We need a guarded cartesian palletizing cell for small food packers who still stack cartons by hand at the end of the line. It takes closed cartons from a sealer and builds them onto two pallets, and swapping a full pallet mustn't stop the line. Think twelve a year. We're a small special-machine builder: we saw, weld, fold and mill. There's no money for moulds at that number, and we have no machine that could mill a welded frame of this size afterwards.

Cartons are 300 x 198 x 190 mm and weigh up to 15 kg. I want 8 a minute, wherever on the pallet they go. Pallets are 800 x 1,200 mm and 150 high, stacked to 1.5 m including the pallet. They come and go on hand pallet trucks, and the trucks only get in from one side, the aisle. We supply a standard side-belt sealer with the cell: 550 wide, 950 long, table 698 above the floor.

Everything, sealer and moving parts included, has to stay within 3.8 m along the aisle, 3.0 m deep and 4.7 m high. Keep it under 1,100 kg so the customer's forklift can place it. The room is dry, but it gets wiped down and mopped daily, so leave at least 70 mm under the frame. There's 400 V three-phase at 16 A and air at 6 bar. A stop must drop neither the carton nor anything that hangs over the pallet, and the distance from guard to danger has to follow ISO 13855.

The designer's answer:

**1. What the brief asks of the motion**

- Eight a minute is 7.5 s a carton. I plan on 3 m/s² for every axis.
- The vacuum must lift 15 x (9.8 + 3) = about 190 N.
- Estimated masses: head 6 kg, column 35, carriage 35, bridge 75. With the carton, X moves 166 kg, Y 91 kg and Z 56 kg.
- Carton centres lie up to 1,098 mm either side of the middle, with the pallet against its outer guide. The head reaches 1,100.
- In depth they lie 357 to 1,359 mm behind the front. The head reaches 297 to 1,362.

**2. Infeed in the middle, sealer at the rear**

Trucks need the front, so the sealer stands behind. The infeed runs between the bays, and the farthest move along the aisle is 1.1 m: 2 x √(1.1/3) = 1.21 s. With the infeed at one end it would be about 2.1 m and 1.7 s, which adds a second a cycle.

A cycle to the top layer, with 0.7 s for gripping and releasing, comes to about 6.2 s at full speed.

**3. One rigid column that rises through the carriage**

A telescopic column would need less headroom, but adds a second set of guides and a second belt. At the top of its stroke the plain column ends 4.24 m up, so 4.7 m allows it.

- It is an 80 x 100 extrusion in 6063-T6, 2,115 long, with a ball rail on each side.
- Z travels 1,550 mm. The gripper's face works from 278 to 1,828 mm above the floor.
- Fully down, the tool hangs 1.92 m below the lower blocks. At 3 m/s², 21 kg pushes 63 N sideways: 63 x 1,924³ / (3 x 70,000 x 2.37e6) = 0.9 mm. The column's own mass adds about 0.4, so the head must settle before it releases.

**4. Belts on every axis**

For 1 m/s, a lift screw of 20 mm lead turns at 3,000 rpm. A 25 mm screw whirls at about 1,270 rpm over 1.55 m between simple supports, so the lift has a belt too. The toothed pulleys of these axes have 20 AT10 teeth, 200 mm a turn. Each of the three servos gives 3.5 N m rated and 12 peak. The needs below leave out friction and the rotors' inertia, which the peak has to cover.

| Axis | Needed at 3 m/s² | Rated | Peak |
|---|---|---|---|
| X, 5:1, 2 m/s | 166 x 3 = 498 N | 522 N | 1,791 N |
| Y, 5:1, 2 m/s | 91 x 3 = 273 N | 522 N | 1,791 N |
| Z, 10:1, 1 m/s | 56 x 12.8 = 717 N | 1,045 N | 1,791 N, limited |

- X and Y each have two units and a link shaft. Driven at the rear only, with the carriage at the front, X would put 273 N x 1.29 m = 350 N m on blocks 260 mm apart.
- The Z belt is 50 wide and fixed to the column. The drive rides on the carriage. Ten teeth under the column hold 73.5 x 10 x 5 = 3,675 N. The servo's full 12 N m would pull 3,581 N, and a slip would drop the column. So its drive is limited to 6 N m, or 1,791 N against the 717 needed.
- The Z brake holds 6 N m x 10 / 0.0318 m = 1.9 kN against 550 N of weight.

**5. Vacuum head with three fixed angles**

Cartons lie lengthwise or crosswise, so a pneumatic rotary actuator with a middle stop will do. Carton and gripper have about 0.21 kg m². Reaching 180°/s in 0.1 s takes 6.6 N m, and it gives 9.

The carton covers 35 of the gripper's 55 cells: 35 x 402 mm² x 0.04 N/mm² = 560 N. A 0.8 mm restrictor in each cell limits the leak through the open ones.

**6. A welded frame that is never machined**

- Posts and beams are 120 x 120 x 3 tube in 304, for the daily cleaning. Inner uprights cut the beam's span from 2,610 to 1,020 mm and carry the guards.
- The X units lie on shims picked from 0.5 to 4 mm. Slotted brackets then fix them, so level and parallelism come from setting.
- Each of the 208 rail screws has its own nut in an extruded slot. Over 2,580 mm, drilled holes would have to match the bought rail within the 0.5 mm that an M5 has in its hole.

**7. Pallets, guards and stopping**

- Guides 812 apart, with splayed entries, leave the pallet 12 mm of play. The outer one stands 8 mm farther from its tie than the inner one, to keep the pallet within the head's reach. The rear stop reaches 255 mm up, so it still meets a deck that the truck has lifted by 90.
- Hinged doors a metre wide would take the depth to 3.7 m, so light curtains close the bays. A bay's curtain is muted while switches and the X drive agree that the head is out of that bay.
- In a stop the axes brake under power, then the Z brake closes. The ejector's air branches off before the dump valve, so the vacuum stays on.

**8. Infeed conveyor**

The belt runs 700 mm high at 0.3 m/s. Three cartons drag with about 45 x 9.8 x 0.4 = 180 N, and the gearmotor pulls 12 / 0.025 = 480 N. Side rails place a carton within 1 mm and a cross bar stops it.

**Making, at twelve a year**

- Frame: 304 tube, sawn, drilled in jigs and TIG welded. Rivet nuts give threads in the 3 mm walls.
- Linear units: one extruded section serves X and Y, about 100 m a year. It carries rail seat, slots and screw ports, so sawing, drilling and tapping finish it. Column, conveyor sides and side rails have sections of their own. All four need extrusion dies: their price and least order are still to be asked, and whether the buyer will pay for them.
- Heads, carriers, saddles and carriage: 6061-T6, milled. Their pockets have corner radii for the cutter.
- Toothed pulleys of the axes: sawn from toothed bar and bored. Pulley shafts: turned C45.
- Covers, troughs, duct and cabinet: 304 sheet, laser cut and folded.
- Clear panels behind the mesh: 4 mm polycarbonate sheet, sawn and drilled.
- Drive cover and rail lead-ins: sintered PA12, which needs no mould.
- Bought: rails and blocks, belts, servos, reducers, rotary actuator, gripper, curtains, energy chains, sealer and electrical gear.

**Assembly and service**

1. Weld the frame, fit its feet and lower the conveyor in.
2. Build the X units on the bench, lay them on their shims with the link shaft between them, fix them, then add the servo.
3. Fit the saddles, then the Y units with their drive.
4. Build carriage and column together and lower them in. Add the lift servo, then the head.
5. Fit the chains: beside the rear X unit, beside the right Y unit and behind the column. Power, encoder and signal cables and the air hoses run in them.
6. Clamp the clear panels to the mesh. Fit mesh, curtains and buttons, then sealer, cabinet and air box.

Plugged holes in the profiles admit a grease gun. The X and Y idler axles draw back by up to 10 mm to tension their belts.

**Check against the brief**

- 15 kg: the grip is enough for the lift by calculation, 560 N against 190. The rotary actuator's bearing, which carries carton and gripper, is to be tested.
- 8 a minute: **missed** in the front row. Within 600 mm of the curtains X and Y are held to 0.5 m/s. The last 331 mm there and back add 2 x (0.66 + 0.08) = 1.5 s to the 6.2, so about 7.7 s against 7.5. The curtains must come at least 100 mm forward, and farther if their resolution or the delays in a stop ask for it: at 100 the slow 231 mm then adds 2 x (0.46 + 0.08) = 1.1 s, so 7.3 s, plus the head's settling and the lift over the infeed guard, to be worked out. Places outside that zone meet it by calculation without these two; with them, the lowest layer is to be worked out too, then tested.
- Whole pallet area: met as drawn. Against its outer guide the pallet's edge lies 1,197 mm from the middle, and the outer cartons' centres at 1,197 - 99 = 1,098 mm, against a reach of 1,100. Guides 820 apart round the bay's middle would let them out to 1,106, which misses by 6. The outer edge spares 2 mm, and the rear only 1 once the pallet moves back the last 2 mm to its stop, so both must be checked on the welded frame, and the guide or stop moved inward if welding has used them up.
- 1.5 m stack: met. A carried carton's underside rises to 1,643 mm.
- Pallet change without stopping: **missed** as it stands. Muting lets the line run on, but nothing parts a bay from the infeed, where the head picks. Someone in the muted bay could reach it, so a guard is needed there first. A carried carton clears only 1,643 mm, so whether a guard that low keeps a hand off the head must be checked.
- Sealer: stands behind the 570 mm opening, tied to the frame by a 10 mm stay on each side. The belt begins about 50 mm beyond its table and lies 2 mm higher, so the transfer is to be tested.
- Space: met as drawn at 3.43 x 2.70 x 4.24 m, at the ends of travel. The depth leaves 0.30 m for the curtains' new place and the sealer's tunnel, and must be added up again with them.
- Under 1,100 kg: 970 estimated without the panels and guards still to be added, to be weighed with them.
- 70 mm under the frame: met, 90 under the posts and 80 under their foot plates. On the floor the mains cable would have to be lifted for mopping, so it leaves through the cabinet's roof, 1.9 m up, and runs to its socket from above.
- Supply: met, about 5 kW of the 1.73 x 400 x 16 = 11 kW, and air at 6 bar.
- Nothing drops in a stop: not shown yet. X brakes from 2 m/s in 0.19 s, which pushes the carton sideways with 15 x 10.5 = 158 N. The foam's hold against that is to be calculated, then tested.
- ISO 13855: **missed**. The curtains stand 170 mm before the pallet, and only 99 before the gripper when it sets a front carton lengthwise. Near them X and Y are held to 0.5 m/s, which takes 63 ms to stop at 8 m/s². A hand covers 2,000 x 0.063 = 126 mm in that time, before any sensor delay. Z isn't held there: its stop from 1 m/s has to be counted too, and its speed cut if the distance asks for it, which would add to the 7.3 s. I kept the curtains inside the frame to save aisle; they must move forward before release. Their stands, and plates that close the strips beside and above them, have to be worked out together with the delays. X may still run at 2 m/s just outside the slow 600 mm, so that distance must be checked too, and with it the 7.3 s.

Other weak spots:

- The gripper passes about 100 mm from the side mesh and 60 from the rear mesh. ISO 13857 asks for 200 mm behind their 40 mm square openings, so closed clear panels back these meshes. No panel closes the rear opening above the sealer's table, so reach past the sealer must be assessed too. Fixed panels must close it all round the cartons, and the opening under the table too, with a tunnel of a length to be worked out.
- The Y servo swings about 300 mm outside the frame, 2.2 m up, and the lift servo about 150 on the left, 2.36 m up. The saddles run along the beams at 2.18 m. ISO 13857 asks for 2.7 m under such hazards, so all need a keep-out zone or covers.
- The X belts' clamps have little in hand: 1.84 kN against an estimated 1.73. Those of the Z belt rely on the drive's limit of 6 N m, which must be set again whenever that drive is exchanged.

The model that follows doesn't yet have the curtains' new place, the guard between bay and infeed, the panels and tunnel round the sealer, or the zone or covers for servos and saddles. All of them hold up its release.

design.py (build123d, millimetres) builds the pieces and their assembly, and ends with product, the parts list, where each made piece names the folder of its shop programs. Part 1 of 5:

FILE: design.py
"""Twin-bay cartesian palletizer: a welded portal, belt-driven X, Y and Z axes, a turning vacuum head and an infeed conveyor."""

import functools
import math
from collections import defaultdict, namedtuple
from contextlib import contextmanager

from build123d import *


def grid(first, second):
    """Every pair of a value of the first list and a value of the second."""
    return [(a, b) for a in first for b in second]


def both(offset, middle=0):
    """The two values that lie so far to either side of the middle."""
    return (middle - offset, middle + offset)


def row(count, pitch, middle=0):
    """So many values at that pitch, centred on the middle."""
    return [middle + (k - (count - 1) / 2) * pitch for k in range(count)]


# ---- Frame
WIDTH, DEPTH, HEIGHT = 2850, 1650, 2050
TUBE, TIE = 120, 60  # square tube, and the narrow side of the low ties
WALL, THIN_WALL = 3, 2
FOOT_PLATE, POST_FOOT, UPRIGHT_FOOT = 10, 90, 115  # plate thickness; height of the tubes' lower ends
FOOT_D, FOOT_THREAD = 120, 20
POST_X, BAY_IN, BAY_OUT = (WIDTH - TUBE) / 2, 285, WIDTH / 2 - TUBE
FRONT_Y, REAR_Y = TUBE / 2, DEPTH - TUBE / 2
UNDER_BEAM, BEAM_Z = HEIGHT - TUBE, HEIGHT - TUBE / 2
SPAN = DEPTH - 2 * TUBE
TIE_Z = 235
TIE_TOP = TIE_Z + TUBE / 2
TRANSPORT_HOLES = [(0, 266), (-28, 200), (28, 200)]
BAY_X = (BAY_IN + BAY_OUT) / 2 - 4  # the middle between a bay's guides; the outer one keeps the pallet within the head's reach
GUIDE, GUIDE_Z, GUIDE_GAP, GUIDE_Y, ENTRY, SPLAY = 40, 115, 812, (190, 1460), 170, 18
HANGER, CAP = 100, 2
HANGER_Y = (250, GUIDE_Y[1] - HANGER / 2)
STANDOFF, OUTER_STANDOFF = BAY_X - BAY_IN - GUIDE_GAP / 2 - GUIDE, BAY_OUT - BAY_X - GUIDE_GAP / 2 - GUIDE
PALLET_STOP_H, PALLET_EYE_Z = 160, 130  # the stop still meets a deck that a truck has lifted by 90

# ---- Guards and controls
WIRE, MESH_PITCH, FOLD_DEPTH, FOLD_RISE = 3, 43, 35, 35
FOLD_HEIGHT = 2 * FOLD_RISE + MESH_PITCH
FOLD_Z = [100 + 570 * k for k in range(4)]
CLIP_Z = [z + FOLD_HEIGHT / 2 for z in FOLD_Z]
MESH_OUT, CLIP_OUT = 7, 19  # from the middle of a post, outward
BACKING_T, BACKING_BAR = 4, (20, 64, 3)  # the clear sheet behind a mesh, and the bars that clamp it
CLIP_T, CLIP_SPRING = 4, 0.15
REAR_MESH, REAR_MESH_FOOT = BAY_OUT - BAY_IN - TIE, 305
PANEL_T, PANEL_FOOT = 2, 105
PANEL_SCREWS = grid(both(150), (198, 264))
BUTTON_Z, BUTTON_PLATE, BUTTON_X = 1460, (270, 100, 3), row(4, 54)
BUTTON_HOLE = 22.3  # IEC 60947-5-1
BUTTON_SCREWS = grid(both(120), both(35))
CURTAIN, CURTAIN_Y, CURTAIN_Z = 36, 88, (188, 1802)
CURTAIN_LUGS = (CURTAIN_Z[0] - 16, CURTAIN_Z[1] + 22)
BEAM_CABLE_HOLES = (*both(1230), *both(365), 0)
HOOK_X, HOOK_Z, HOOK = (-420, -120, 200, 900, 1100), 1960, (30, 48, 80)  # carry the cables behind the rear beam
RIVET_NUT, RIVET_NUT_L, RIVET_NUT_NECK = {4: 6, 5: 7, 6: 9}, 12, 4  # the hole for each thread

FRAME_EARTH, PLATE_EARTH = (1565, 1800), (-200, -470)  # earth screws on the right rear upright and the backplate

# ---- Linear units: x along the unit from its idler end, z up from its underside
UNIT_W, UNIT_H, HEAD_W, HEAD_H = 80, 100, 84, 106
SIDE_SLOTS, BOTTOM_SLOTS = (32, 80), both(20)
SLOT_NECK, SLOT_LIP, SLOT_W, SLOT_DEPTH = 6, 2.5, 11, 7.5  # T-slot for M5 slot nuts
NUT_HOLES = both(20)
RETURN_CHAMBER, RAIL_SEAT, OPENING, DATUM = (12, 26), 36, 48, 3  # a rail is pushed against a shoulder so high
AXIS_Z = 51
PORTS = grid(both(32), both(42, AXIS_Z))  # screws of the heads
GREASE_X, GREASE_Z, NIPPLE_L = (96, 216), 58, 8
GREASE_HOLES = grid(GREASE_X, (GREASE_Z,))
END_PLATE, IDLER_HEAD, DRIVE_HEAD, COVER_T = 16, 110, 92, 2
WINDOW = (36, 76)  # room for the pulley
IDLER_AT, DRIVE_AT, TAKE_UP = 36, 44, 10  # the axes, from the end plate
HEAD_SINK, TENSION_Y, COVER_Y = 9, both(26), both(36.5)
TENSION_SCREW_L = 70  # ISO 4762: the axle stays on its 24 of thread over the whole take-up
BUFFER_Z, STRIKER_T, STRIKER_Z = 67, 10, 55.5  # each end of a carrier reaches down over its buffer's whole face
TEETH, BELT_PITCH, PULLEY_D, TOOTH_DEPTH, BELT_BACK = 20, 10, 61.84, 2.6, 2  # AT10 belt
FLANK, TOOTH, GROOVE = 25, (5, 2.5), (5.1, TOOTH_DEPTH)  # half the angle of an AT10 tooth; the tip and height of a tooth and of a clamp's groove
BELT_W, PULLEY_W = 25, 32
LEAD = TEETH * BELT_PITCH
SHAFT_D, AXLE_D, AXLE_L, SHAFT_END, STUB = 20, 15, 64, 85, 54
KEY, KEYWAY, KEY_L, KEY_SEAT, KEY_TOP, OUTER_KEY_AT = 6, 6.02, 28, 3.5, 12.8, 67  # DIN 6885
CIRCLIP_GROOVE, CIRCLIP_T = 19, 1.2  # DIN 471
BEARINGS = {6004: (20, 27, 42, 12), 6002: (15, 20.4, 32, 9), 6202: (15, 21.4, 35, 11)}  # bore, inner ring, outside, width
PRESS = 0.02  # a pressed outer ring's interference
RAIL_W, RAIL_H, RAIL_PITCH, RAIL_GRIP = 20, 17.5, 60, 9  # size 20 ball rail, ISO 12090
RAIL_HOLE, RAIL_COUNTERBORE = 6, 9.5  # its holes for M5 screws, as it is sold
RAIL_SCREW_L, RAIL_NUT_L = 16, 20  # each screw has a nut of its own, which slides in a T-slot under the rail
BLOCK_W, BLOCK_L, BLOCK_H, BLOCK_HOLES = 44, 77, 30, (both(18), both(16))
SIDE_PORT, END_PORT = (-32, GREASE_Z - RAIL_SEAT), (0, GREASE_Z - RAIL_SEAT)  # a block's grease ports
CARRIER_W, CARRIER_Z, TABLE_Z = 46, RAIL_SEAT + BLOCK_H, (102, 125)
BELT_Z = AXIS_Z + PULLEY_D / 2
TABLE_HOLES = grid(both(95), both(30))
DOWEL, DOWEL_L, DOWEL_SEAT, TABLE_DOWELS = 6, 16, 9, grid(both(70), (0,))  # ISO 2338
DIAMOND_D, DIAMOND_LAND, DIAMOND_FLANK = 5.98, 1, 30  # a diamond pin's head: across its lands, their width, and the angle of its flanks
DIAMOND_SHANK = 6.02  # ground to r6, and pressed into an H7 hole
GRIP_L, GRIP_T, GRIP_TEETH, BELT_BAR_T, BELT_BAR_SCREWS = 216, 8, 10, 10, grid((0,), both(18))  # the belt's clamp; teeth at each end
GRIP_X = [x for middle in both(GRIP_L / 4 + 3) for x in row(GRIP_TEETH, BELT_PITCH, middle)]
GRIP_NOTCH = (7, 18)  # radius, and its centre from the grip's middle
CARRIER_FLOOR, CARRIER_SEAT = BELT_Z - TOOTH[1] - 1, CARRIER_Z + 6  # the belt's teeth pass over the channel's floor and the heads of the blocks' screws
BUFFER_L, POST_D, Y_POST, Z_POST, Z_POST_AT = 25, 16, 70, 225, grid(both(48), (-72,))  # posts bring buffers up to the ends of travel
SWITCH, SWITCH_GAP, OVERRUN = (68, 40, 20), 5, 8  # a limit switch trips so far past the range, before the buffer is met
X_SLOW, Y_SLOW, BAY_SWITCH = 250, 250, 90  # a slow-down switch stands so far before each limit switch, a bay switch so far from the middle
FLAG_W, FLAG_H, Y_FLAG_H, FLAG_SCREWS, Y_FLAG_AT = 36, 55, 105, grid(both(9), (11,)), -110
COUPLING_D, COUPLING_L, COUPLING_HUB, COUPLING_SCREWS = 48, 64, 18, grid((16,), both(23))
SMALL_REDUCER, LARGE_REDUCER = (84, 33, 78), (100, 38, 90)  # flange, half the pitch of its screws, body
REDUCER_FLANGE, REDUCER_L, ADAPTER = 16, 172, 44
ADAPTER_HOLES = [(32.5, 0), (0, 32.5), (-32.5, 0), (0, -32.5)]
MOTOR, MOTOR_L, MOTOR_FLANGE = 96, 198, 10
MOTOR_HOLES = grid(*[both(50 / math.sqrt(2))] * 2)  # IEC 60072: bolt circle 100, spigot 80, shaft 19

# ---- X axis and bridge
X_LENGTH, X_START, X_TABLE, X_RANGE = 2660, -1318, 360, (-1080, 1120)
BRIDGE_X, GAUGE = -20, 310
BRACKET_X, BRACKET_L, BRACKET_T, BRACKET_SCREWS = (*both(1135), *both(375)), 130, 8, grid(row(3, 46), (-35,))
BRACKET_REACH, BRACKET_H = (TUBE - UNIT_W) / 2, (-62, 44)
SHIM, BRACKET_PLAY, HOLD_DOWN = 2, 2, (0, -11)  # shims are picked from 0.5 to 4 to level the X units and set them parallel
X_UNIT_Z = HEIGHT + SHIM
X_LIMITS = [BRIDGE_X + end + past for end, past in zip(X_RANGE, both(OVERRUN + FLAG_W / 2))]
X_SWITCHES = [X_LIMITS[0], X_LIMITS[0] + X_SLOW, *both(BAY_SWITCH), X_LIMITS[1] - X_SLOW, X_LIMITS[1]]
SADDLE_Z, SADDLE_T, SADDLE_Y, SADDLE_NOTCH, SADDLE_NUT = X_UNIT_Z + TABLE_Z[1], 20, (-90, 140), (110, 58), 100
Y_LENGTH, Y_START, Y_TABLE, Y_RANGE = 1490, 78, 280, (-465, 600)
Y_UNIT_Z = SADDLE_Z + SADDLE_T
TROUGH_T, TROUGH_RISE, TROUGH_SIDE, TROUGH_WALL = 3, 24, 50, 38
X_TROUGH, Y_TROUGH = (2460, 4), (1380, 3)  # length, slot nuts
Y_TROUGH_AT = 770
CHAIN, Z_CHAIN = (40, 60, 108, 46), (24, 52, 60, 35)  # height, width, bend radius, pitch
X_CHAIN_OUT, Y_CHAIN_OUT = 85, 57  # a chain's middle from the profile's side; the X chain's bend rolls past the saddle
X_CHAIN_AT, X_CHAIN_LINKS = -432, (15, 14)  # the bend's centre; links in the upper and the lower run
Y_CHAIN_AT, Y_CHAIN_LINKS = 478, (6, 7)
Z_CHAIN_AT, Z_CHAIN_LINKS = 2800, (11, 14)
CHAIN_SCREWS, SHEET_T = (14, 36), 3  # from the chain's end; thickness of the brackets
CHAIN_END, Z_CHAIN_END, CHAIN_PLAY, CHAIN_END_SCREWS = (50, 10, 36), (36, 4.3, 20), 0.2, both(12)  # the brackets of a chain's fixed end: length, thickness, height
X_CHAIN_FIXED, Y_CHAIN_FIXED, Z_CHAIN_FIXED = X_CHAIN_AT + X_CHAIN_LINKS[1] * CHAIN[3], Y_CHAIN_AT + Y_CHAIN_LINKS[1] * CHAIN[3], Z_CHAIN_AT - Z_CHAIN_LINKS[1] * Z_CHAIN[3]

# ---- Carriage and column: from the column's axis; heights from the floor
COLUMN_Y, TABLE_Y = 762, -42
Y_LIMITS = [COLUMN_Y + Y_FLAG_AT + end + past for end, past in zip(Y_RANGE, both(OVERRUN + FLAG_W / 2))]
Y_SWITCHES = [Y_LIMITS[0], Y_LIMITS[0] + Y_SLOW, Y_LIMITS[1] - Y_SLOW, Y_LIMITS[1]]
CARRIAGE_Z, CARRIAGE_T = Y_UNIT_Z + TABLE_Z[1], 25
DECK = CARRIAGE_Z + CARRIAGE_T
CARRIAGE_NOSE, CARRIAGE_TAIL, CARRIAGE_WINDOW = (62, -214), (135, 178), (71, -57, 152)
COLUMN_W, COLUMN_D, COLUMN_Z, Z_RANGE = 80, 100, (1100, 3215), (-620, 930)
COLUMN_SLOTS, COLUMN_PORTS = both(30), grid(both(31), both(42))
GUIDE_X, GUIDE_T, GUIDE_W, GUIDE_H, GUIDE_BLOCK = COLUMN_W / 2 + BLOCK_H, 14, 104, 160, 120
GUIDE_FOOT, GUSSET, GUIDE_BOLTS = (43, 22), (8, 96), grid((25,), row(3, 28))  # the foot's width and height; a gusset's thickness and height
Z_BELT_W, Z_PULLEY_W, Z_BELT_GAP = 50, 52, 1.5  # the teeth run so far clear of the column
Z_BELT_Y = -COLUMN_D / 2 - Z_BELT_GAP - TOOTH[1]  # the roots of the teeth
Z_AXIS_Y, Z_AXIS_Z, Z_IDLER_D, AXLE_SEAT = -163, 2412, 90, 4  # AT10 with high-flex cords may be bent backward round 80
Z_IDLER_Y = Z_BELT_Y - BELT_BACK - Z_IDLER_D / 2
Z_IDLER_Z = both(51, Z_AXIS_Z)
CHEEK_X, CHEEK_Y, CHEEK_TOP, CHEEK_CHAMFER = (27, 44), (-210, -58), 2512, 36
CHEEK_MID = sum(CHEEK_X) / 2
CHEEK_SCREWS, Z_BUFFER_Y, NOSE_T = (-185, -135), -72, 1.5
CAP_T, CAP_W, CAP_Y = 15, 116, (-84, 52)
CLAMP, CLAMP_SCREWS, FOOT_CLAMP_SCREWS = (76, 8, 60), grid(both(31), both(18)), grid(both(44), (7, 20))
ANCHOR_H = (28, 64)
ANCHOR_SCREWS, ANCHOR_SCREW_L = grid(both(24), (-18,)), 45  # their tips stand in the column's hollow
ANCHOR_TEETH = row(6, BELT_PITCH, ANCHOR_H[1] / 2)
ANCHOR_GROOVES = [ANCHOR_TEETH[0] - BELT_PITCH, *ANCHOR_TEETH]  # the first only clears the tooth below the anchor
JACK_ROWS, STUD_L = [grid(both(33), (-9,)), grid(both(12), (Z_BELT_Y + 14,))], 20  # in the anchor's base and in its upright
COLUMN_FOOT_T, ROTARY_SCREWS = 42, grid(both(30), both(26))
CHANNEL_W, CHANNEL_Z, FOOT_TAIL = 51, 12, (36, 75)  # the belt's lower end lies in a channel of the foot, under a toothed shoe
SHOE_NOSE, SHOE_TEETH, SHOE_SCREWS = 18, row(10, BELT_PITCH, 25), grid(both(10), (30,))
DUCT_X, DUCT_Y, DUCT_Z, DUCT_T = (-50, -16), (62, 126), (1100, 3210), 1.5
DUCT_WINDOW, DUCT_PITCH, STRAP_H, STRAP_T = (28, 58), 100, 60, 3
DUCT_BLANK, DUCT_TIES, DUCT_HOLES = 1655, (1505, 1600, 1710), grid(both(13), both(15))  # a field with four holes in place of a window; slots for cable ties
Z_SWITCH_AT = (43, 44)  # on the guide brackets
Z_SWITCHES = (CARRIAGE_Z - Z_SWITCH_AT[1], DECK + Z_SWITCH_AT[1])
STRAP_Z = [z - end + past for z, end, past in zip(Z_SWITCHES, Z_RANGE[::-1], both(OVERRUN + STRAP_H / 2))]
Z_CHAIN_X = -34
BEACON_AT, BEACON_SCREWS, BEACON_POLE, BEACON_D, BEACON_STAGE = (122, -162), grid(both(23), (0,)), 745, 70, 62
Y_CHAIN_FOOT, Z_CHAIN_FOOT = grid((160,), both(14, -20)), grid((46,), both(16))

# ---- Head
ROTARY_Z, ROTARY, ROTARY_TABLE = COLUMN_Z[0] - COLUMN_FOOT_T, (90, 130, 50), (95, 28)
ANCHOR_Z = COLUMN_Z[1] + CAP_T
TOOL_HOLES = [(25, 0), (0, 25), (-25, 0), (0, -25)]  # ISO 9409-1-50-4-M6
TOOL_PILOT, TOOL_PIN = (31.5, 4), [(25 / math.sqrt(2), 25 / math.sqrt(2))]  # its centring bore and its pin hole
TOOL_Z, TOOL_PLATE, GRIPPER_SCREWS = ROTARY_Z - ROTARY[2] - ROTARY_TABLE[1], (110, 190, 14), grid(both(44), both(84))
GRIPPER, FOAM_T, GRIPPER_CAP = (130, 442, 50), 18, 10
SUCTION_CELL, RESTRICTOR, FOAM_SQUEEZE = (30, 15), 0.8, 5
GRIPPER_SLOTS = both(25)
HEAD_TURN, TURN_RANGE = -26, (-64, 116)

# ---- Work
PALLET, DECK_T = (800, 1200, 150), 40
PALLET_Y = GUIDE_Y[1] - 2 - PALLET[1] / 2  # at its stop, where the head reaches the rear row
CARTON = (300, 198, 190)

# ---- Conveyor
ROLLER_D, ROLLER_L, ROLLER_Y, ROLLER_Z, JOURNAL = 50, 292, (400, 1620), 673, 15
CROWN, CROWN_L, FLOAT = 0.4, 70, 2  # a roller's ends taper; a spring washer stands before its right bearing
BAND_W, BAND_T, BED_T = 284, 2, 3
SIDE_X, SIDE_H, SIDE_Y = (150, 170), 48, (432, 1588)
LEG, LEG_Y, LEG_PLATE_T, LEG_SCREWS = (40, 80), (705, 1375), 4, grid(both(22), (575,))
BEARER, BEARER_H = 160, 30
ROLLER_PLATE_T, ROLLER_NUT, BED_NUTS = 12, 78, (560, 1460)
ROLLER_PLATE_L = ROLLER_NUT + 32
TAKE_UP_L, TAKE_UP_Y, TAKE_UP_Z, TAKE_UP_SCREW, GEAR_PLAY = 60, 1455, 12, 45, 4  # a screw on each side stretches and steers the belt; the gearmotor slides in slots
DRIVE_PULLEY, DRIVE_BELT, DRIVE_BELT_X = (24, 37, 20), (455, 16, 5), -200  # AT5: teeth, outside, width; length, width, pitch
SMALL_KEY, SMALL_KEY_SEAT = (14, 5), 3  # DIN 6885
GEAR_Y, GEAR_SCREWS = 452, grid(both(28), both(28))
GEAR_Z = ROLLER_Z - round(math.sqrt(((DRIVE_BELT[0] - DRIVE_PULLEY[0] * DRIVE_BELT[2]) / 2) ** 2 - (GEAR_Y - ROLLER_Y[0]) ** 2), 1)
DRIVE_COVER, COVER_WALL, COVER_SCREWS = 46, 3, [(382, 548), (498, 556), (382, 478)]
STOP_Y, STOP_Z, STOP_D, STOP_NUT, STOP_T = 650, 722, 16, 622, 5
RAIL_X = CARTON[1] / 2 + 1  # the rails place a carton within 1 mm
SIDE_RAIL, SIDE_RAIL_Y, SIDE_RAIL_Z, ROD_D, ROD_END, KNOB_X = 40, (672, 1540), 757, 12, 275, 228
SIDE_RAIL_PORTS, ROD_STUD = grid((24,), both(12)), 16
LEAD_IN, LEAD_IN_ANGLE, LEAD_IN_GRIP = 80, 10, 18
PHOTOCELL_Y, PHOTOCELL_T, LENS_AT = 790, 18, 35

# ---- Sealer, cabinet and air box
SEALER_Y, MAST_Y, MAST, SIDE_BELT_W = (1700, 2650), 2440, (60, 80), 96
SIDE_BELT_X = (CARTON[1] + SIDE_BELT_W) / 2  # set to grip this carton
STAY, STAY_Z, STAY_Y, STAY_ROD, STAY_ROD_Z = (10, 85), 1522, 1600, 14, 1702
STAY_SCREWS = row(3, 28, STAY_Z)
CABINET, CABINET_AT, CABINET_T = (360, 740, 1640), (-770, 2030), 1.5
CABINET_RETURNS, SILL, CABINET_PLATE = (185, 35), 85, 2
CABINET_BEARERS, CABINET_SCREWS = both(130), both(230)
DOOR, DOOR_Y, DOOR_GAP, DOOR_SEAL = (565, 1520, 20), 75, 4, (10, 6)
HINGE_Z, LOCK_AT = both(490), grid((232,), both(450))
PANEL_AT, DOOR_STOP_AT = (35, 455), (-43, 305)
ISOLATOR_AT, DOOR_EARTH, SHELL_EARTH = (-70, 305), (-215, -150), (-260, -150)  # in the rear wall, the door and the wall beside it
BACKPLATE, BACKPLATE_GAP, BACKPLATE_SCREWS = (500, 1450, 3), 18, grid(both(225), both(700))
DIN_Z, DIN_L, DIN_SCREWS, WIRE_DUCT_Z = (590, 330, -540), 490, both(237), (460, 200, -400, -650)
SERVO_DRIVES, INVERTER_AT, DRIVE_Z, DRIVE_LUGS = (-195, -100, -5), 90, -90, both(140)
BOARD, BOARD_AT, BOARD_SCREWS, BOARD_GAP = (72, 50, 1.6), (195, -90), grid(both(32), both(21)), 8
BOARD_TERMINALS, BOARD_TERMINAL_Y = row(3, 18), -19  # the drive's brake output, safety contact and coil
ENTRY_PLATE, ENTRY_HOLES, ENTRY_SCREWS, ENTRY_AT = (70, 338, 12), grid(both(14), row(11, 26)), grid((0,), both(157)), (20, -120)
AIR_BOX, AIR_BOX_Y, AIR_BOX_Z, AIR_LID = (200, 640, 880), 1000, 1150, 2
AIR_BOX_SCREWS = [(1100, BEAM_Z), (1450, BEAM_Z), (REAR_Y - 10, 1300)]
AIR_LID_SCREWS, AIR_UNIT_AT, AIR_HOLES = grid(both(305), both(380)), (0, -150), grid((60,), (-280, -200, 200))
AIR_STAGES = row(4, 64)  # 5/3 valve, dump valve, filter-regulator, lockable valve
GROMMET_D, PLUG_D, PLUG_L, PLUG_AT = 25, 66, 145, (-736, 2230)  # the plug stands on the cabinet's roof, mouth down, until it is connected


# ======================================================================== features
CUT = Mode.SUBTRACT
WAYS = {sign + axis: Vector(*[(sign == "+") * 2 - 1 if axis == other else 0 for other in "XYZ"]) for axis in "XYZ" for sign in "+-"}
PITCH = {3: 0.5, 4: 0.7, 5: 0.8, 6: 1, 8: 1.25, 10: 1.5, 20: 2.5, 22: 1}
CLEAR = {3: 3.4, 4: 4.5, 5: 5.5, 6: 6.6, 8: 9}
COUNTERBORE = {4: 8, 5: 10, 6: 11, 8: 15}
Feature = namedtuple("Feature", "kind way at d depth through")
noted = []


def piece(make):
    """Builds a piece once, and keeps the list of its holes and threads with it."""

    @functools.cache
    @functools.wraps(make)
    def built(*sizes):
        noted.clear()
        part = make(*sizes)
        part.features = tuple(noted)
        return part

    return built


def toward(axis, sign):
    return ("+" if sign > 0 else "-") + axis


def point(axis, level, spot):
    """The point at that level along an axis; spot gives the two other coordinates, in the order x, y, z."""
    k = "XYZ".index(axis[-1])
    return (*spot[:k], level, *spot[k:])


def on_face(way, level, spots):
    return [Plane(point(way, level, spot), z_dir=WAYS[way]).location for spot in spots]


def across(axis, level):
    return {"X": Plane.YZ.offset(level), "Y": Plane.XZ.offset(-level), "Z": Plane.XY.offset(level)}[axis]


def block(x, y, z, mode=Mode.ADD):
    with Locations((min(x), min(y), min(z))):
        Box(*(max(span) - min(span) for span in (x, y, z)), align=Align.MIN, mode=mode)


def rounds(axis, spots, d, span, mode=Mode.ADD):
    with Locations(*on_face("+" + axis, sum(span) / 2, spots)):
        Cylinder(d / 2, max(span) - min(span), mode=mode)


def rect(a, b, r=0):
    return [(a[0], b[0], r), (a[1], b[0], r), (a[1], b[1], r), (a[0], b[1], r)]


def mirrored(half):
    """An outline from its right half."""
    return [*half, *[(-a, *rest) for a, *rest in reversed(half)]]


def outline(corners):
    """A sketch through corners (a, b) or (a, b, radius)."""
    with BuildSketch() as sketch:
        Polygon(*[corner[:2] for corner in corners], align=None)
        for r in sorted({corner[2] for corner in corners if corner[2:] and corner[2]}):
            spots = [corner[:2] for corner in corners if tuple(corner[2:]) == (r,)]
            fillet([v for v in sketch.vertices() if any(math.dist((v.X, v.Y), spot) < 1e-4 for spot in spots)], r)
    return sketch.sketch


def prism(axis, shape, span, mode=Mode.ADD):
    """Extrudes a sketch, or an outline's corners, along an axis."""
    sketch = outline(shape) if isinstance(shape, list) else shape
    extrude(across(axis, min(span)) * sketch, max(span) - min(span), dir=WAYS["+" + axis], mode=mode)


def turned(corners, mode=Mode.ADD):
    """Revolves an outline (radius, z) about z."""
    revolve(Plane.XZ * outline(corners), Axis.Z, mode=mode)


def bar(d, span, lead=0.5):
    """The outline of a round bar with a lead-in at each end."""
    return [(0, span[0]), (d / 2 - lead, span[0]), (d / 2, span[0] + lead), (d / 2, span[1] - lead), (d / 2 - lead, span[1]), (0, span[1])]


def tube(axis, a, b, span, wall=WALL):
    with BuildSketch() as section:
        RectangleRounded(a, b, 2 * wall)
        RectangleRounded(a - 2 * wall, b - 2 * wall, wall, mode=CUT)
    prism(axis, section.sketch, span)


def folded(axis, path, t, span):
    """Sheet folded along a path through the middle of its thickness; the inside radius is 1.5 t."""
    spots = [Vector(*spot) for spot in path]
    ways = [(b - a).normalized() for a, b in zip(spots, spots[1:])]
    sides = {1: [], -1: []}
    for spot, before, after in zip(spots, [ways[0], *ways], [*ways, ways[-1]]):
        out = Vector(-before.Y - after.Y, before.X + after.X) / (1 + before.dot(after))
        turn = before.cross(after).Z
        for side, corners in sides.items():
            corner = spot + out * (side * t / 2)
            corners.append((corner.X, corner.Y, 0 if abs(turn) < 1e-6 else 1.5 * t if turn * side > 0 else 2.5 * t))
    prism(axis, sides[1] + sides[-1][::-1], span)


def sink(way, level, spots, d, depth):
    with Locations(*on_face(way, level, spots)):
        Cylinder(d / 2, depth, align=(Align.CENTER, Align.CENTER, Align.MAX), mode=CUT)


def note(kind, way, level, spots, d, depth, through):
    noted.extend(Feature(kind, way, point(way, level, spot), d, depth, through) for spot in spots)


def drill(way, level, spots, d, depth, through=True):
    """Plain holes in the face that looks that way."""
    sink(way, level, spots, d, depth)
    note("drill", way, level, spots, d, depth, through)


def counterbore(way, level, spots, m, depth, head):
    """Clearance holes for cap screws, their heads sunk so deep."""
    drill(way, level, spots, CLEAR[m], depth)
    sink(way, level, spots, COUNTERBORE[m], head)
    note("counterbore", way, level, spots, COUNTERBORE[m], head, False)


def tap(way, level, spots, m, depth, through=False):
    """Tapped holes; a blind one is drilled three pitches deeper."""
    sink(way, level, spots, m, depth)
    if not through:
        sink(way, level, spots, m - PITCH[m], depth + 3 * PITCH[m])
    note("tap", way, level, spots, m, depth, through)


def ream(way, level, spots):
    """Blind holes for dowels, drilled 2 deeper than they are reamed."""
    sink(way, level, spots, DOWEL, DOWEL_SEAT)
    sink(way, level, spots, DOWEL - 0.2, DOWEL_SEAT + 2)
    note("ream", way, level, spots, DOWEL, DOWEL_SEAT, False)


def upright_slots(spots, d, play):
    """A sketch of slots in which screws slide so far up and down."""
    with BuildSketch() as slots:
        with Locations(*spots):
            SlotCenterToCenter(2 * play, d, rotation=90)
    return slots.sketch


def nut_holes(way, level, spots, m, wall=WALL):
    """Holes for rivet nuts of that thread, in a wall too thin to tap."""
    sink(way, level, spots, RIVET_NUT[m], wall)
    note("nut", way, level, spots, RIVET_NUT[m], wall, True)


def seat(way, level, spot, d, depth):
    """A bearing seat with its lead-in."""
    sink(way, level, [spot], d, depth)
    with Locations(*on_face(way, level, [spot])):
        Cone(d / 2 - 0.5, d / 2 + 0.5, 1, align=(Align.CENTER, Align.CENTER, Align.MAX), mode=CUT)
    note("seat", way, level, [spot], d, depth, False)


def stud(way, level, spot, m, length):
    """A male thread that stands out of a face."""
    with Locations(*on_face(way, level, [spot])):
        Cylinder(m / 2, length, align=(Align.CENTER, Align.CENTER, Align.MIN))
    note("stud", way, level, [spot], m, -length, False)


def t_slots(*mouths):
    """T-slots cut from a sketch: each (a, b, angle) is the middle of a mouth, and the way into the metal."""
    lip = [(0, SLOT_NECK / 2), (SLOT_LIP, SLOT_NECK / 2), (SLOT_LIP, SLOT_W / 2), (SLOT_DEPTH, SLOT_W / 2)]
    for a, b, angle in mouths:
        with Locations(Location((a, b, 0), angle)):
            Polygon(*[(depth, -half) for depth, half in lip], *reversed(lip), align=None, mode=CUT)


def loop(centres, d, back):
    """The side view of an endless belt on two equal wheels."""
    middle = [sum(pair) / 2 for pair in zip(*centres)]
    with BuildSketch() as band:
        SlotCenterPoint(middle, centres[1], d + 2 * back)
        SlotCenterPoint(middle, centres[1], d, mode=CUT)
    return band.sketch


def toothed(teeth, d, depth):
    """The corners of a timing pulley."""
    return [(r * math.cos(a), r * math.sin(a)) for k in range(teeth)
            for share, r in ((-0.12, d / 2), (0.12, d / 2), (0.23, d / 2 - depth), (0.77, d / 2 - depth)) for a in [2 * math.pi * (k + share) / teeth]]


def belt_teeth(sizes, roots, angle):
    """A sketch of AT10 teeth, or of the grooves for them, from the middles of their roots; their tips point that way."""
    tip, high = sizes
    half = tip / 2 + high * math.tan(math.radians(FLANK))
    with BuildSketch() as teeth:
        with Locations(*[Location((*root, 0), angle) for root in roots]):
            Polygon((0, -half), (high, -tip / 2), (high, tip / 2), (0, half), align=None)
    return teeth.sketch


def rail_holes(length, middle=0):
    return row(int((length - 40) // RAIL_PITCH) + 1, RAIL_PITCH, middle)


# ======================================================================== frame
def post(side, rear):
    """A corner post, mitred to the long beam."""
    half, inward = TUBE / 2, toward("X", -side)
    with BuildPart() as p:
        tube("Z", TUBE, TUBE, (POST_FOOT, HEIGHT))
        prism("Y", [(side * half, HEIGHT), (-side * half, UNDER_BEAM), (-side * half, HEIGHT)], both(half), CUT)
        nut_holes("-Y" if rear else "+Y", -half if rear else half, grid((side * CLIP_OUT,), CLIP_Z), 6)
        if rear:
            nut_holes(inward, -side * half, grid((CLIP_OUT,), CLIP_Z[1:]), 6)
        if not rear:
            nut_holes(inward, -side * half, grid((CURTAIN_Y - FRONT_Y,), CURTAIN_LUGS), 5)
            drill("-Y", -half, TRANSPORT_HOLES, 6.6, WALL)
        if rear and side > 0:
            nut_holes("+X", half, [(y - REAR_Y, z) for y, z in AIR_BOX_SCREWS[2:]], 6)
    return p.part


@piece
def make_front_left_post():
    return post(-1, False)


@piece
def make_front_right_post():
    return post(1, False)


@piece
def make_rear_left_post():
    return post(-1, True)


@piece
def make_rear_right_post():
    return post(1, True)


@piece
def make_long_beam():
    half = TUBE / 2
    with BuildPart() as p:
        tube("X", TUBE, TUBE, both(WIDTH / 2))
        prism("Y", mirrored([(BAY_OUT, -half), (WIDTH / 2, half)]), both(half), Mode.INTERSECT)
        nut_holes("+Y", half, [(x + a, half + z) for x in BRACKET_X for a, z in BRACKET_SCREWS], 6)
        nut_holes("+Z", half, [(x + HOLD_DOWN[0], half + HOLD_DOWN[1]) for x in BRACKET_X], 6)
        drill("-Z", -half, grid(BEAM_CABLE_HOLES, (CURTAIN_Y - FRONT_Y,)), GROMMET_D, WALL)
    return p.part


@piece
def make_left_beam():
    with BuildPart() as p:
        tube("Y", TUBE, TUBE, both(SPAN / 2))
    return p.part


@piece
def make_right_beam():
    with BuildPart() as p:
        tube("Y", TUBE, TUBE, both(SPAN / 2))
        nut_holes("+X", TUBE / 2, [(y - DEPTH / 2, 0) for y, _ in AIR_BOX_SCREWS[:2]], 6)
    return p.part


def front_upright(side):
    with BuildPart() as p:
        tube("Z", TUBE, TUBE, (UPRIGHT_FOOT, UNDER_BEAM))
        nut_holes(toward("X", side), side * TUBE / 2, grid((CURTAIN_Y - FRONT_Y,), CURTAIN_LUGS), 5)
    return p.part


@piece
def make_front_left_upright():
    return front_upright(-1)


@piece
def make_front_right_upright():
    return front_upright(1)


def rear_upright(side):
    with BuildPart() as p:
        tube("Z", TIE, TUBE, (POST_FOOT, UNDER_BEAM))
        nut_holes(toward("X", side), side * TIE / 2, grid((CLIP_OUT,), CLIP_Z[1:]), 6)
        if side > 0:
            nut_holes("-X", -TIE / 2, [(FRAME_EARTH[0] - REAR_Y, FRAME_EARTH[1])], 6)
        nut_holes(toward("X", -side), -side * TIE / 2, grid((STAY_Y - REAR_Y,), STAY_SCREWS), 6)
    return p.part


@piece
def make_rear_left_upright():
    return rear_upright(-1)


@piece
def make_rear_right_upright():
    return rear_upright(1)


def tie(length):
    with BuildPart() as p:
        tube("X", TIE, TUBE, both(length / 2))
    return p.part


@piece
def make_side_tie():
    return tie(SPAN)


@piece
def make_rear_tie():
    return tie(REAR_MESH)


@piece
def make_middle_tie():
    return tie(2 * BAY_IN)


@piece
def make_front_tie():
    with BuildPart() as p:
        tube("X", TIE, TUBE, both(BAY_IN - TUBE))
        nut_holes("-Y", -TIE / 2, [(x, z - TIE_Z) for x, z in PANEL_SCREWS], 4)
    return p.part


@piece
def make_cabinet_bearer():
    """Runs back from the rear tie, under the cabinet"""
    with BuildPart() as p:
        tube("Y", TIE, TUBE, (REAR_Y - CABINET_AT[1], CABINET[1] / 2 - TUBE))
        nut_holes("+Z", TUBE / 2, grid((0,), CABINET_SCREWS), 6)
    return p.part


@piece
def make_cabinet_leg():
    with BuildPart() as p:
        tube("Z", TIE, TUBE, (POST_FOOT, TIE_TOP))
    return p.part


def foot_plate(width):
    with BuildPart() as p:
        prism("Z", rect(both(width / 2), both(TUBE / 2), 2 * WALL), (-FOOT_PLATE, 0))
        tap("+Z", 0, [(0, 0)], FOOT_THREAD, FOOT_PLATE, True)
    return p.part


@piece
def make_foot_plate():
    return foot_plate(TUBE)


@piece
def make_narrow_foot_plate():
    return foot_plate(TIE)


@piece
def make_foot():
    r = FOOT_D / 2
    with BuildPart() as p:
        turned([(0, 5), (r, 5), (r, 19, 8), (18, 27, 8), (13, 42), (0, 42)])
        stud("+Z", 42, (0, 0), FOOT_THREAD, 100)
    return p.part


@piece
def make_foot_pad():
    with BuildPart() as p:
        turned([(0, 0), (FOOT_D / 2 - 3, 0), (FOOT_D / 2 - 1, 5), (0, 5)])
    return p.part


def mitre_wedge(way):
    """What the mitre at the kink of a pallet guide takes from a tube that runs that way from it."""
    lean = math.tan(math.radians(SPLAY / 2)) * GUIDE
    prism("Z", [(-GUIDE, -way * lean), (GUIDE, way * lean), (GUIDE, -way * GUIDE), (-GUIDE, -way * GUIDE)], both(GUIDE), CUT)


@piece
def make_pallet_guide():
    with BuildPart() as p:
        tube("Y", GUIDE, GUIDE, (-GUIDE / 2, GUIDE_Y[1] - GUIDE_Y[0]), THIN_WALL)
        mitre_wedge(1)
    return p.part


@piece
def make_guide_entry():
    with BuildPart() as p:
        tube("Y", GUIDE, GUIDE, (-ENTRY, GUIDE / 2), THIN_WALL)
        mitre_wedge(-1)
    return p.part


PALLET_STOP_Z = GUIDE_Z + (PALLET_STOP_H - GUIDE) / 2


@piece
def make_pallet_stop():
    """Joins the rear ends of a bay's guides, and locates the pallet, on the floor or on the truck"""
    eye = PALLET_EYE_Z - PALLET_STOP_Z
    with BuildPart() as p:
        tube("X", GUIDE, PALLET_STOP_H, both(GUIDE_GAP / 2 + GUIDE))
        for side in (-1, 1):
            drill(toward("Y", side), side * GUIDE / 2, [(0, eye)], 20, WALL)
        nut_holes("+Y", GUIDE / 2, grid(NUT_HOLES, (eye + LENS_AT,)), 5)
    return p.part


@piece
def make_pallet_stop_cap():
    with BuildPart() as p:
        prism("Z", rect(both(GUIDE / 2), both(PALLET_STOP_H / 2), 2 * WALL), (0, CAP))
    return p.part


@piece
def make_cable_hook():
    wide, deep, high = HOOK
    with BuildPart() as p:
        folded("X", [(THIN_WALL / 2, -22), (THIN_WALL / 2, 0), (deep, 0), (deep, high)], THIN_WALL, both(wide / 2))
    return p.part


@piece
def make_guide_cap():
    with BuildPart() as p:
        prism("Z", rect(both(GUIDE / 2), both(GUIDE / 2), 2 * THIN_WALL), (0, CAP))
    return p.part


@piece
def make_hanger():
    with BuildPart() as p:
        tube("Z", GUIDE, HANGER, (GUIDE_Z + GUIDE / 2, TIE_TOP - CAP), THIN_WALL)
    return p.part


@piece
def make_hanger_cap():
    with BuildPart() as p:
        prism("Z", rect(both(GUIDE / 2), both(HANGER / 2), 2 * THIN_WALL), (0, CAP))
    return p.part


def standoff_tube(length):
    """Between a hanger and its tie"""
    with BuildPart() as p:
        tube("X", GUIDE, HANGER, both(length / 2), THIN_WALL)
    return p.part


@piece
def make_hanger_standoff():
    return standoff_tube(STANDOFF)


@piece
def make_outer_standoff():
    return standoff_tube(OUTER_STANDOFF)


# ======================================================================== guards and controls
def mesh(length, foot):
    """A welded wire panel with stiffening folds toward +y: upright wires, and level ones laid on them."""
    path = [] if foot in FOLD_Z else [(0, foot)]
    for z in (z for z in FOLD_Z if z >= foot):
        path += [(0, z), (FOLD_DEPTH, z + FOLD_RISE), (FOLD_DEPTH, z + FOLD_HEIGHT - FOLD_RISE), (0, z + FOLD_HEIGHT)]
    with BuildPart() as upright:
        with BuildLine(Plane.YZ) as line:
            Polyline(*path)
        with BuildSketch(line.line ^ 0):
            Circle(WIRE / 2)
        sweep(transition=Transition.RIGHT)
    with BuildPart() as level:
        rounds("X", [(0, 0)], WIRE, both(length / 2))
    heights = path[:1]
    for (y0, z0), (y1, z1) in zip(path, path[1:]):
        gaps = max(round((z1 - z0) / MESH_PITCH), 1)
        heights += [(y0 + (y1 - y0) * k / gaps, z0 + (z1 - z0) * k / gaps) for k in range(1, gaps + 1)]
    gaps = round(length / MESH_PITCH)
    heights = [(y, z + WIRE * (0 if y else (z - FOLD_HEIGHT in FOLD_Z) - (z in FOLD_Z))) for y, z in heights[1:-1]]  # clear of the folds' slopes
    return Compound([*[upright.solid().moved(Pos(x, 0, 0)) for x in row(gaps + 1, (length - WIRE) / gaps)],
                     *[level.solid().moved(Pos(0, y + WIRE, z)) for y, z in heights]])


@piece
def make_side_mesh():
    return mesh(SPAN, FOLD_Z[0])


@piece
def make_rear_mesh():
    return mesh(REAR_MESH, REAR_MESH_FOOT)


def backing(length, foot):
    """A clear sheet on the back of a mesh's upright wires; its holes lie in the middles of cells."""
    cells, levels, back = round(length / MESH_PITCH), [], -WIRE / 2 - BACKING_T
    columns = row(cells, (length - WIRE) / cells)
    for below, above in zip(FOLD_Z, FOLD_Z[1:]):
        low = max(foot, below + FOLD_HEIGHT)
        gaps = round((above - low) / MESH_PITCH)
        levels.append(low + (above - low) * (gaps // 2 + 0.5) / gaps)
    with BuildPart() as p:
        prism("Y", rect(both(length / 2 - 3), (foot - 7, UNDER_BEAM - 4)), (back, -WIRE / 2))
        drill("-Y", back, grid((columns[1], columns[cells // 2], columns[-2]), levels), CLEAR[5], BACKING_T)
    return p.part


@piece
def make_side_backing():
    return backing(SPAN, FOLD_Z[0])


@piece
def make_rear_backing():
    return backing(REAR_MESH, REAR_MESH_FOOT)


@piece
def make_backing_bar():
    """Lies across two level wires of a mesh, and draws the clear sheet against the upright ones"""
    w, h, t = BACKING_BAR
    with BuildPart() as p:
        prism("Y", rect(both(w / 2), both(h / 2), 3), (0, t))
        drill("+Y", t, [(0, 0)], CLEAR[5], t)
    return p.part


@piece
def make_mesh_clip():
    """Presses the two slopes of a fold against a post."""
    with BuildPart() as p:
        prism("Z", [(-13, -51, 3), (2, -51, 3), (18, -30, 3), (18, 30, 3), (2, 51, 3), (-13, 51, 3)], (0, CLIP_T))
        drill("+Z", CLIP_T, [(0, 0)], CLEAR[6], CLIP_T)
    return p.part


@piece
def make_clip_spacer():
    """A little thinner than the wire: the clip springs so far, and its screw is then tight on solid metal"""
    return ring(14, CLEAR[6], WIRE - CLIP_SPRING)


@piece
def make_front_panel():
    with BuildPart() as p:
        prism("Y", rect(both(BAY_IN), (PANEL_FOOT, HEIGHT - 2 * WALL), 2), (-PANEL_T, 0))
        prism("Y", rect(both(108), both(32, BUTTON_Z), 5), (-PANEL_T, 0), CUT)
        drill("-Y", -PANEL_T, PANEL_SCREWS, CLEAR[4], PANEL_T)
        drill("-Y", -PANEL_T, [(x, BUTTON_Z + z) for x, z in BUTTON_SCREWS], CLEAR[5], PANEL_T)
    return p.part


@piece
def make_button_plate():
    w, h, t = BUTTON_PLATE
    with BuildPart() as p:
        prism("Z", rect(both(w / 2), both(h / 2), 4), (0, t))
        drill("+Z", t, grid(BUTTON_X, (0,)), BUTTON_HOLE, t)
        drill("+Z", t, BUTTON_SCREWS, CLEAR[5], t)
    return p.part


@piece
def make_selector():
    with BuildPart() as p:
        turned([(0, 0), (15, 0), (15, 12, 2), (11, 15), (0, 15)])
        prism("Z", rect(both(3.5), both(13), 3), (15, 29))
        stud("-Z", 0, (0, 0), 22, 16)
    return p.part


@piece
def make_reset_button():
    with BuildPart() as p:
        turned([(0, 0), (15, 0), (15, 11, 2), (12, 11), (12, 16, 2), (0, 16)])
        stud("-Z", 0, (0, 0), 22, 16)
    return p.part


@piece
def make_stop_button():
    with BuildPart() as p:
        turned([(0, 0), (13, 0), (13, 26), (20, 30), (20, 44, 6), (0, 47)])
        stud("-Z", 0, (0, 0), 22, 18)
    return p.part


@piece
def make_stop_collar():
    with BuildPart() as p:
        turned([(11.1, 0), (30, 0), (30, 5, 3), (17, 11, 3), (16, 24), (13.2, 24), (13.2, 2), (11.1, 2)])
    return p.part


@piece
def make_legend_holder():
    with BuildPart() as p:
        prism("Z", rect(both(15), (-16, 34), 3), (0, 2))
        drill("+Z", 2, [(0, 0)], BUTTON_HOLE, 2)
    return p.part


@piece
def make_contact_block():
    """Screws onto a button from behind the plate"""
    with BuildPart() as p:
        prism("Z", rect(both(15), both(21), 3), (-46, 0))
        tap("+Z", 0, [(0, 0)], 22, 18)
    return p.part


@piece
def make_light_curtain():
    with BuildPart() as p:
        prism("Z", rect((0, CURTAIN), both(CURTAIN / 2), 4), CURTAIN_Z)
        block((CURTAIN - 3, CURTAIN), both(13), CURTAIN_Z, CUT)
    return p.part


@piece
def make_curtain_window():
    """The black window with the two end caps, their lugs and the M12 plug."""
    low, high = CURTAIN_Z
    with BuildPart() as p:
        block((CURTAIN - 3, CURTAIN + 0.5), both(13), CURTAIN_Z)
        for span in ((low - 5, low), (high, high + 10)):
            prism("Z", rect((0, CURTAIN + 0.5), both(CURTAIN / 2), 4), span)
        for span in ((low - 24, low - 5), (high + 10, high + 30)):
            block((0, 3), both(8), span)
        rounds("Z", [(22, 14)], 7, (high + 10, high + 24))
        rounds("Z", [(22, 14)], 13, (high + 24, high + 56))
        drill("+X", 3, grid((0,), CURTAIN_LUGS), CLEAR[5], 3)
    return p.part


# ======================================================================== linear units
def unit_section():
    """The extruded section: return chamber, rail seat with its shoulder and slot, carriage chamber, T-slots and screw ports."""
    with BuildSketch() as section:
        with Locations((0, UNIT_H / 2)):
            RectangleRounded(UNIT_W, UNIT_H, 3)
        add(outline(rect(both(26), RETURN_CHAMBER, 3)), mode=CUT)
        add(outline(mirrored([(28, RAIL_SEAT, 2), (28, 42), (33, 46, 2), (33, 68, 2), (28, 72), (28, 86, 2), (OPENING / 2, 86), (OPENING / 2, UNIT_H)])), mode=CUT)
        add(outline(rect((RAIL_W / 2, 28), (RAIL_SEAT, RAIL_SEAT + DATUM))))
        t_slots(*[(side * UNIT_W / 2, z, 90 + side * 90) for side, z in grid((-1, 1), SIDE_SLOTS)], *[(y, 0, 90) for y in BOTTOM_SLOTS], (0, RAIL_SEAT, -90))
        with Locations(*PORTS):
            Circle(2.5, mode=CUT)
    return section.sketch


def profile(length, side):
    """side: where the grease holes lie."""
    with BuildPart() as p:
        prism("X", unit_section(), (0, length))
        tap("-X", 0, PORTS, 6, 16)
        tap("+X", length, PORTS, 6, 16)
        tap(toward("Y", side), side * UNIT_W / 2, GREASE_HOLES, 10, 7, True)
    return p.part


@piece
def make_x_profile():
    return profile(X_LENGTH, -1)

@piece
def make_y_profile():
    return profile(Y_LENGTH, 1)


def rail(length):
    holes = grid(rail_holes(length), (0,))
    with BuildPart() as p:
        half = RAIL_W / 2
        prism("X", mirrored([(half, 0), (half, 6), (half - 2.5, 8.5), (half - 2.5, 11), (half, 13.5), (half, RAIL_H - 1.5), (half - 1.5, RAIL_H)]), both(length / 2 - 6))
        drill("+Z", RAIL_H, holes, RAIL_HOLE, RAIL_H)
        sink("+Z", RAIL_H, holes, RAIL_COUNTERBORE, RAIL_H - RAIL_GRIP)
    return p.part


@piece
def make_x_rail():
    return rail(X_LENGTH)


@piece
def make_y_rail():
    return rail(Y_LENGTH)


@piece
def make_z_rail():
    return rail(COLUMN_Z[1] - COLUMN_Z[0])


@piece
def make_ball_block():
    """A steel body between two end caps with wipers, one of which has the grease ports."""
    half = RAIL_W / 2 + 0.05
    with BuildPart() as p:
        block(both(25), both(BLOCK_W / 2), (4.6, BLOCK_H))
        block(both(BLOCK_L / 2), both(BLOCK_W / 2 - 1), (5, BLOCK_H - 1))
        prism("X", mirrored([(half, 0), (half, 6.3), (half - 2.2, 8.7), (half - 2.2, 10.8), (half, 13.3), (half, RAIL_H + 0.05)]), both(BLOCK_L / 2), CUT)
        tap("+Z", BLOCK_H, grid(*BLOCK_HOLES), 5, 7)
        tap("-X", -BLOCK_L / 2, [END_PORT], 6, 7)
        for side in (-1, 1):
            tap(toward("Y", side), side * (BLOCK_W / 2 - 1), [SIDE_PORT], 6, 7)
    return p.part


def block_places(length):
    return both(length / 2 - 50)


def nipple_outline(at):
    """DIN 71412, from that level."""
    return [(0, at), (3.5, at), (3.5, at + 2), (2.4, at + 3), (2.4, at + 4), (3.25, at + 6), (2, at + NIPPLE_L), (0, at + NIPPLE_L)]


@piece
def make_grease_nipple():
    with BuildPart() as p:
        turned(nipple_outline(0))
        stud("-Z", 0, (0, 0), 6, 5)
    return p.part


@piece
def make_grease_pipe(length):
    """Brings the far block's nipple to the second grease hole when the near block's stands at the first; z looks at the holes"""
    near, far = block_places(length)
    reach = far - BLOCK_L / 2 - (near + SIDE_PORT[0] + GREASE_X[1] - GREASE_X[0])
    with BuildPart() as p:
        turned(nipple_outline(BLOCK_W / 2 - 1))
        rounds("Z", [(0, 0)], 7, (-4, BLOCK_W / 2 - 1))
        rounds("X", [(0, 0)], 6, (0, reach - 8))
        rounds("X", [(0, 0)], 8, (reach - 8, reach))
        stud("+X", reach, (0, 0), 6, 5)
    return p.part


def block_screws(length):
    return [(x + a, b) for x in block_places(length) for a, b in grid(*BLOCK_HOLES)]


def table_screws(length):
    return grid((*both(length / 2 - 12), *both(40)), both(18))


def grip_pocket(play=(0, 0)):
    return outline(rect(both(GRIP_L / 2 - play[0]), both(BELT_W / 2 + 0.5 - play[1]), 8.5))


def carrier(length):
    """Joins the two ball blocks, and meets the buffers; the belt lies in its channel, on the toothed plate"""
    with BuildPart() as p:
        block(both(length / 2), both(CARRIER_W / 2), (STRIKER_Z, TABLE_Z[0]))
        block(both(length / 2 - STRIKER_T), both(CARRIER_W / 2), (STRIKER_Z, CARRIER_Z), CUT)
        block(both(length / 2), both(BELT_W / 2 + 0.5), (CARRIER_FLOOR, TABLE_Z[0]), CUT)
        for x in block_places(length):
            block(both(27, x), both(CARRIER_W / 2), (CARRIER_FLOOR, TABLE_Z[0]), CUT)
        block(both(15), both(CARRIER_W / 2), (BELT_Z, TABLE_Z[0]), CUT)
        prism("Z", grip_pocket(), (BELT_Z - GRIP_T, BELT_Z), CUT)
        tap("+Z", BELT_Z - GRIP_T, [(0, 0)], 5, BELT_Z - GRIP_T - CARRIER_Z, True)
        tap("+Z", BELT_Z, BELT_BAR_SCREWS, 5, 10)
        counterbore("+Z", CARRIER_FLOOR, block_screws(length), 5, CARRIER_FLOOR - CARRIER_Z, CARRIER_FLOOR - CARRIER_SEAT)
        tap("+Z", TABLE_Z[0], table_screws(length), 5, 12)
    return p.part


def grip_plan():
    """Four notches clear the heads of the inner block screws of a Y carrier."""
    radius, out = GRIP_NOTCH
    with BuildSketch() as plan:
        add(grip_pocket((0.05, 0.1)))
        with Locations(*grid(both(block_places(Y_TABLE)[1] + BLOCK_HOLES[0][0]), both(out))):
            Circle(radius, mode=CUT)
    return plan.sketch


@piece
def make_belt_grip():
    """Holds ten teeth of each of the belt's ends, and stops short of the next"""
    with BuildPart() as p:
        prism("Z", grip_plan(), (-GRIP_T, 0))
        prism("Y", belt_teeth(GROOVE, grid(GRIP_X, (0,)), -90), both(BELT_W), CUT)
        counterbore("+Z", 0, [(0, 0)], 5, GRIP_T, 5.5)
    return p.part


@piece
def make_belt_bar():
    """Keeps the belt in the grip's teeth. Slackened by 3 mm, through the holes in the table and the plate on it, it lets the belt be drawn out"""
    end, half, wing, top = GRIP_L / 2, BELT_W / 2 + 0.2, CARRIER_W / 2, BELT_BACK + BELT_BAR_T
    with BuildPart() as p:
        prism("Z", mirrored([(10, -wing, 2), (10, -half, 4.5), (end, -half, 2), (end, half, 2), (10, half, 4.5), (10, wing, 2)]), (0, top))
        block(both(end), both(half + 1), (0, BELT_BACK), CUT)
        drill("-Z", 0, BELT_BAR_SCREWS, CLEAR[5], top)
    return p.part


def table(length):
    with BuildPart() as p:
        prism("Z", rect(both(length / 2), both(UNIT_W / 2), 3), TABLE_Z)
        drill("+Z", TABLE_Z[1], BELT_BAR_SCREWS, CLEAR[6], TABLE_Z[1] - TABLE_Z[0])
        counterbore("+Z", TABLE_Z[1], table_screws(length), 5, TABLE_Z[1] - TABLE_Z[0], 8)
        tap("+Z", TABLE_Z[1], TABLE_HOLES, 6, 14)
        ream("+Z", TABLE_Z[1], TABLE_DOWELS)
    return p.part


@piece
def make_x_carrier():
    return carrier(X_TABLE)


@piece
def make_y_carrier():
    return carrier(Y_TABLE)


@piece
def make_x_table():
    return table(X_TABLE)


@piece
def make_y_table():
    return table(Y_TABLE)


@piece
def make_end_plate():
    with BuildPart() as p:
        prism("X", rect(both(HEAD_W / 2), (0, HEAD_H), 2), (0, END_PLATE))
        for z in both(PULLEY_D / 2 + BELT_BACK / 2, AXIS_Z):
            prism("X", rect(both(WINDOW[0] / 2), both(6, z), 4.5), (0, END_PLATE), CUT)
        drill("+X", END_PLATE, PORTS, CLEAR[6], END_PLATE)
        tap("+X", END_PLATE, [(0, BUFFER_Z)], 6, END_PLATE, True)
    return p.part


def head_body(length):
    """What both heads share; x runs away from the end plate."""
    block((0, length), both(HEAD_W / 2), (0, HEAD_H))
    prism("X", rect(both(WINDOW[0] / 2), both(WINDOW[1] / 2, AXIS_Z), 8.5), (0, length), CUT)
    counterbore("+X", length, PORTS, 6, length, HEAD_SINK)
    tap("+X", length, grid(COVER_Y, (AXIS_Z,)), 4, 9)


@piece
def make_idler_head():
    slot = IDLER_AT + AXLE_D / 2 + TAKE_UP
    with BuildPart() as p:
        head_body(IDLER_HEAD)
        prism("X", rect(both(AXLE_L / 2 + 6.5), both(AXLE_D / 2 + 0.1, AXIS_Z), 6.5), (0, slot), CUT)  # the axle's take-up
        counterbore("+X", IDLER_HEAD, grid(TENSION_Y, (AXIS_Z,)), 6, IDLER_HEAD - slot, HEAD_SINK)
        for side in (-1, 1):
            tap(toward("Y", side), side * HEAD_W / 2, grid((IDLER_HEAD - 14,), both(29, AXIS_Z)), 4, 8)
    return p.part


@piece
def make_drive_head():
    _, _, outside, width = BEARINGS[6004]
    with BuildPart() as p:
        head_body(DRIVE_HEAD)
        for side in (-1, 1):
            way, level = toward("Y", side), side * HEAD_W / 2
            sink(way, level, [(DRIVE_AT, AXIS_Z)], outside - 6, HEAD_W / 2)
            seat(way, level, (DRIVE_AT, AXIS_Z), outside - PRESS, width)
            tap(way, level, grid(both(SMALL_REDUCER[1], DRIVE_AT), both(SMALL_REDUCER[1], AXIS_Z)), 6, 12)
    return p.part


@piece
def make_head_cover():
    with BuildPart() as p:
        prism("X", rect(both(COVER_Y[1] + 1), (1, HEAD_H - 1), 2), (0, COVER_T))
        rounds("X", grid(COVER_Y, (AXIS_Z,)), CLEAR[4], (0, COVER_T), CUT)
    return p.part


def shaft_bore(half):
    """For a 20 mm shaft, with a lead-in at each end."""
    r = SHAFT_D / 2 + 0.01
    turned([(0, -half), (r + 0.5, -half), (r, 0.5 - half), (r, half - 0.5), (r + 0.5, half), (0, half)], CUT)


def pulley(width):
    """Cut from AT10 toothed bar"""
    with BuildPart() as p:
        prism("Z", toothed(TEETH, PULLEY_D, TOOTH_DEPTH), both(width / 2))
        shaft_bore(width / 2)
        block((0, KEY_TOP), both(KEYWAY / 2), both(width / 2), CUT)
    return p.part


@piece
def make_drive_pulley():
    return pulley(PULLEY_W)


@piece
def make_z_pulley():
    return pulley(Z_PULLEY_W)


def bearing_bores(number, width):
    """A seat at each end of a wheel, with a shoulder between them."""
    _, _, outside, deep = BEARINGS[number]
    rounds("Z", [(0, 0)], outside - 4, both(width / 2), CUT)
    for side in (-1, 1):
        seat(toward("Z", side), side * width / 2, (0, 0), outside - PRESS, deep)


def collar(number, width):
    """Keeps the inner rings of a wheel's bearings apart."""
    bore, _, _, deep = BEARINGS[number]
    rounds("Z", [(0, 0)], bore + 4, both(width / 2 - deep))


@piece
def make_idler_pulley():
    with BuildPart() as p:
        prism("Z", toothed(TEETH, PULLEY_D, TOOTH_DEPTH), both(PULLEY_W / 2))
        bearing_bores(6002, PULLEY_W)
    return p.part


@piece
def make_idler_axle():
    with BuildPart() as p:
        turned(bar(AXLE_D, both(AXLE_L / 2)))
        collar(6002, PULLEY_W)
        tap("+X", AXLE_D / 2, grid((0,), TENSION_Y), 6, AXLE_D, True)
    return p.part


def key_outline(at, length=KEY_L, width=KEY):
    with BuildSketch() as key:
        with Locations((0, at)):
            SlotOverall(length, width, rotation=90)
    return key.sketch
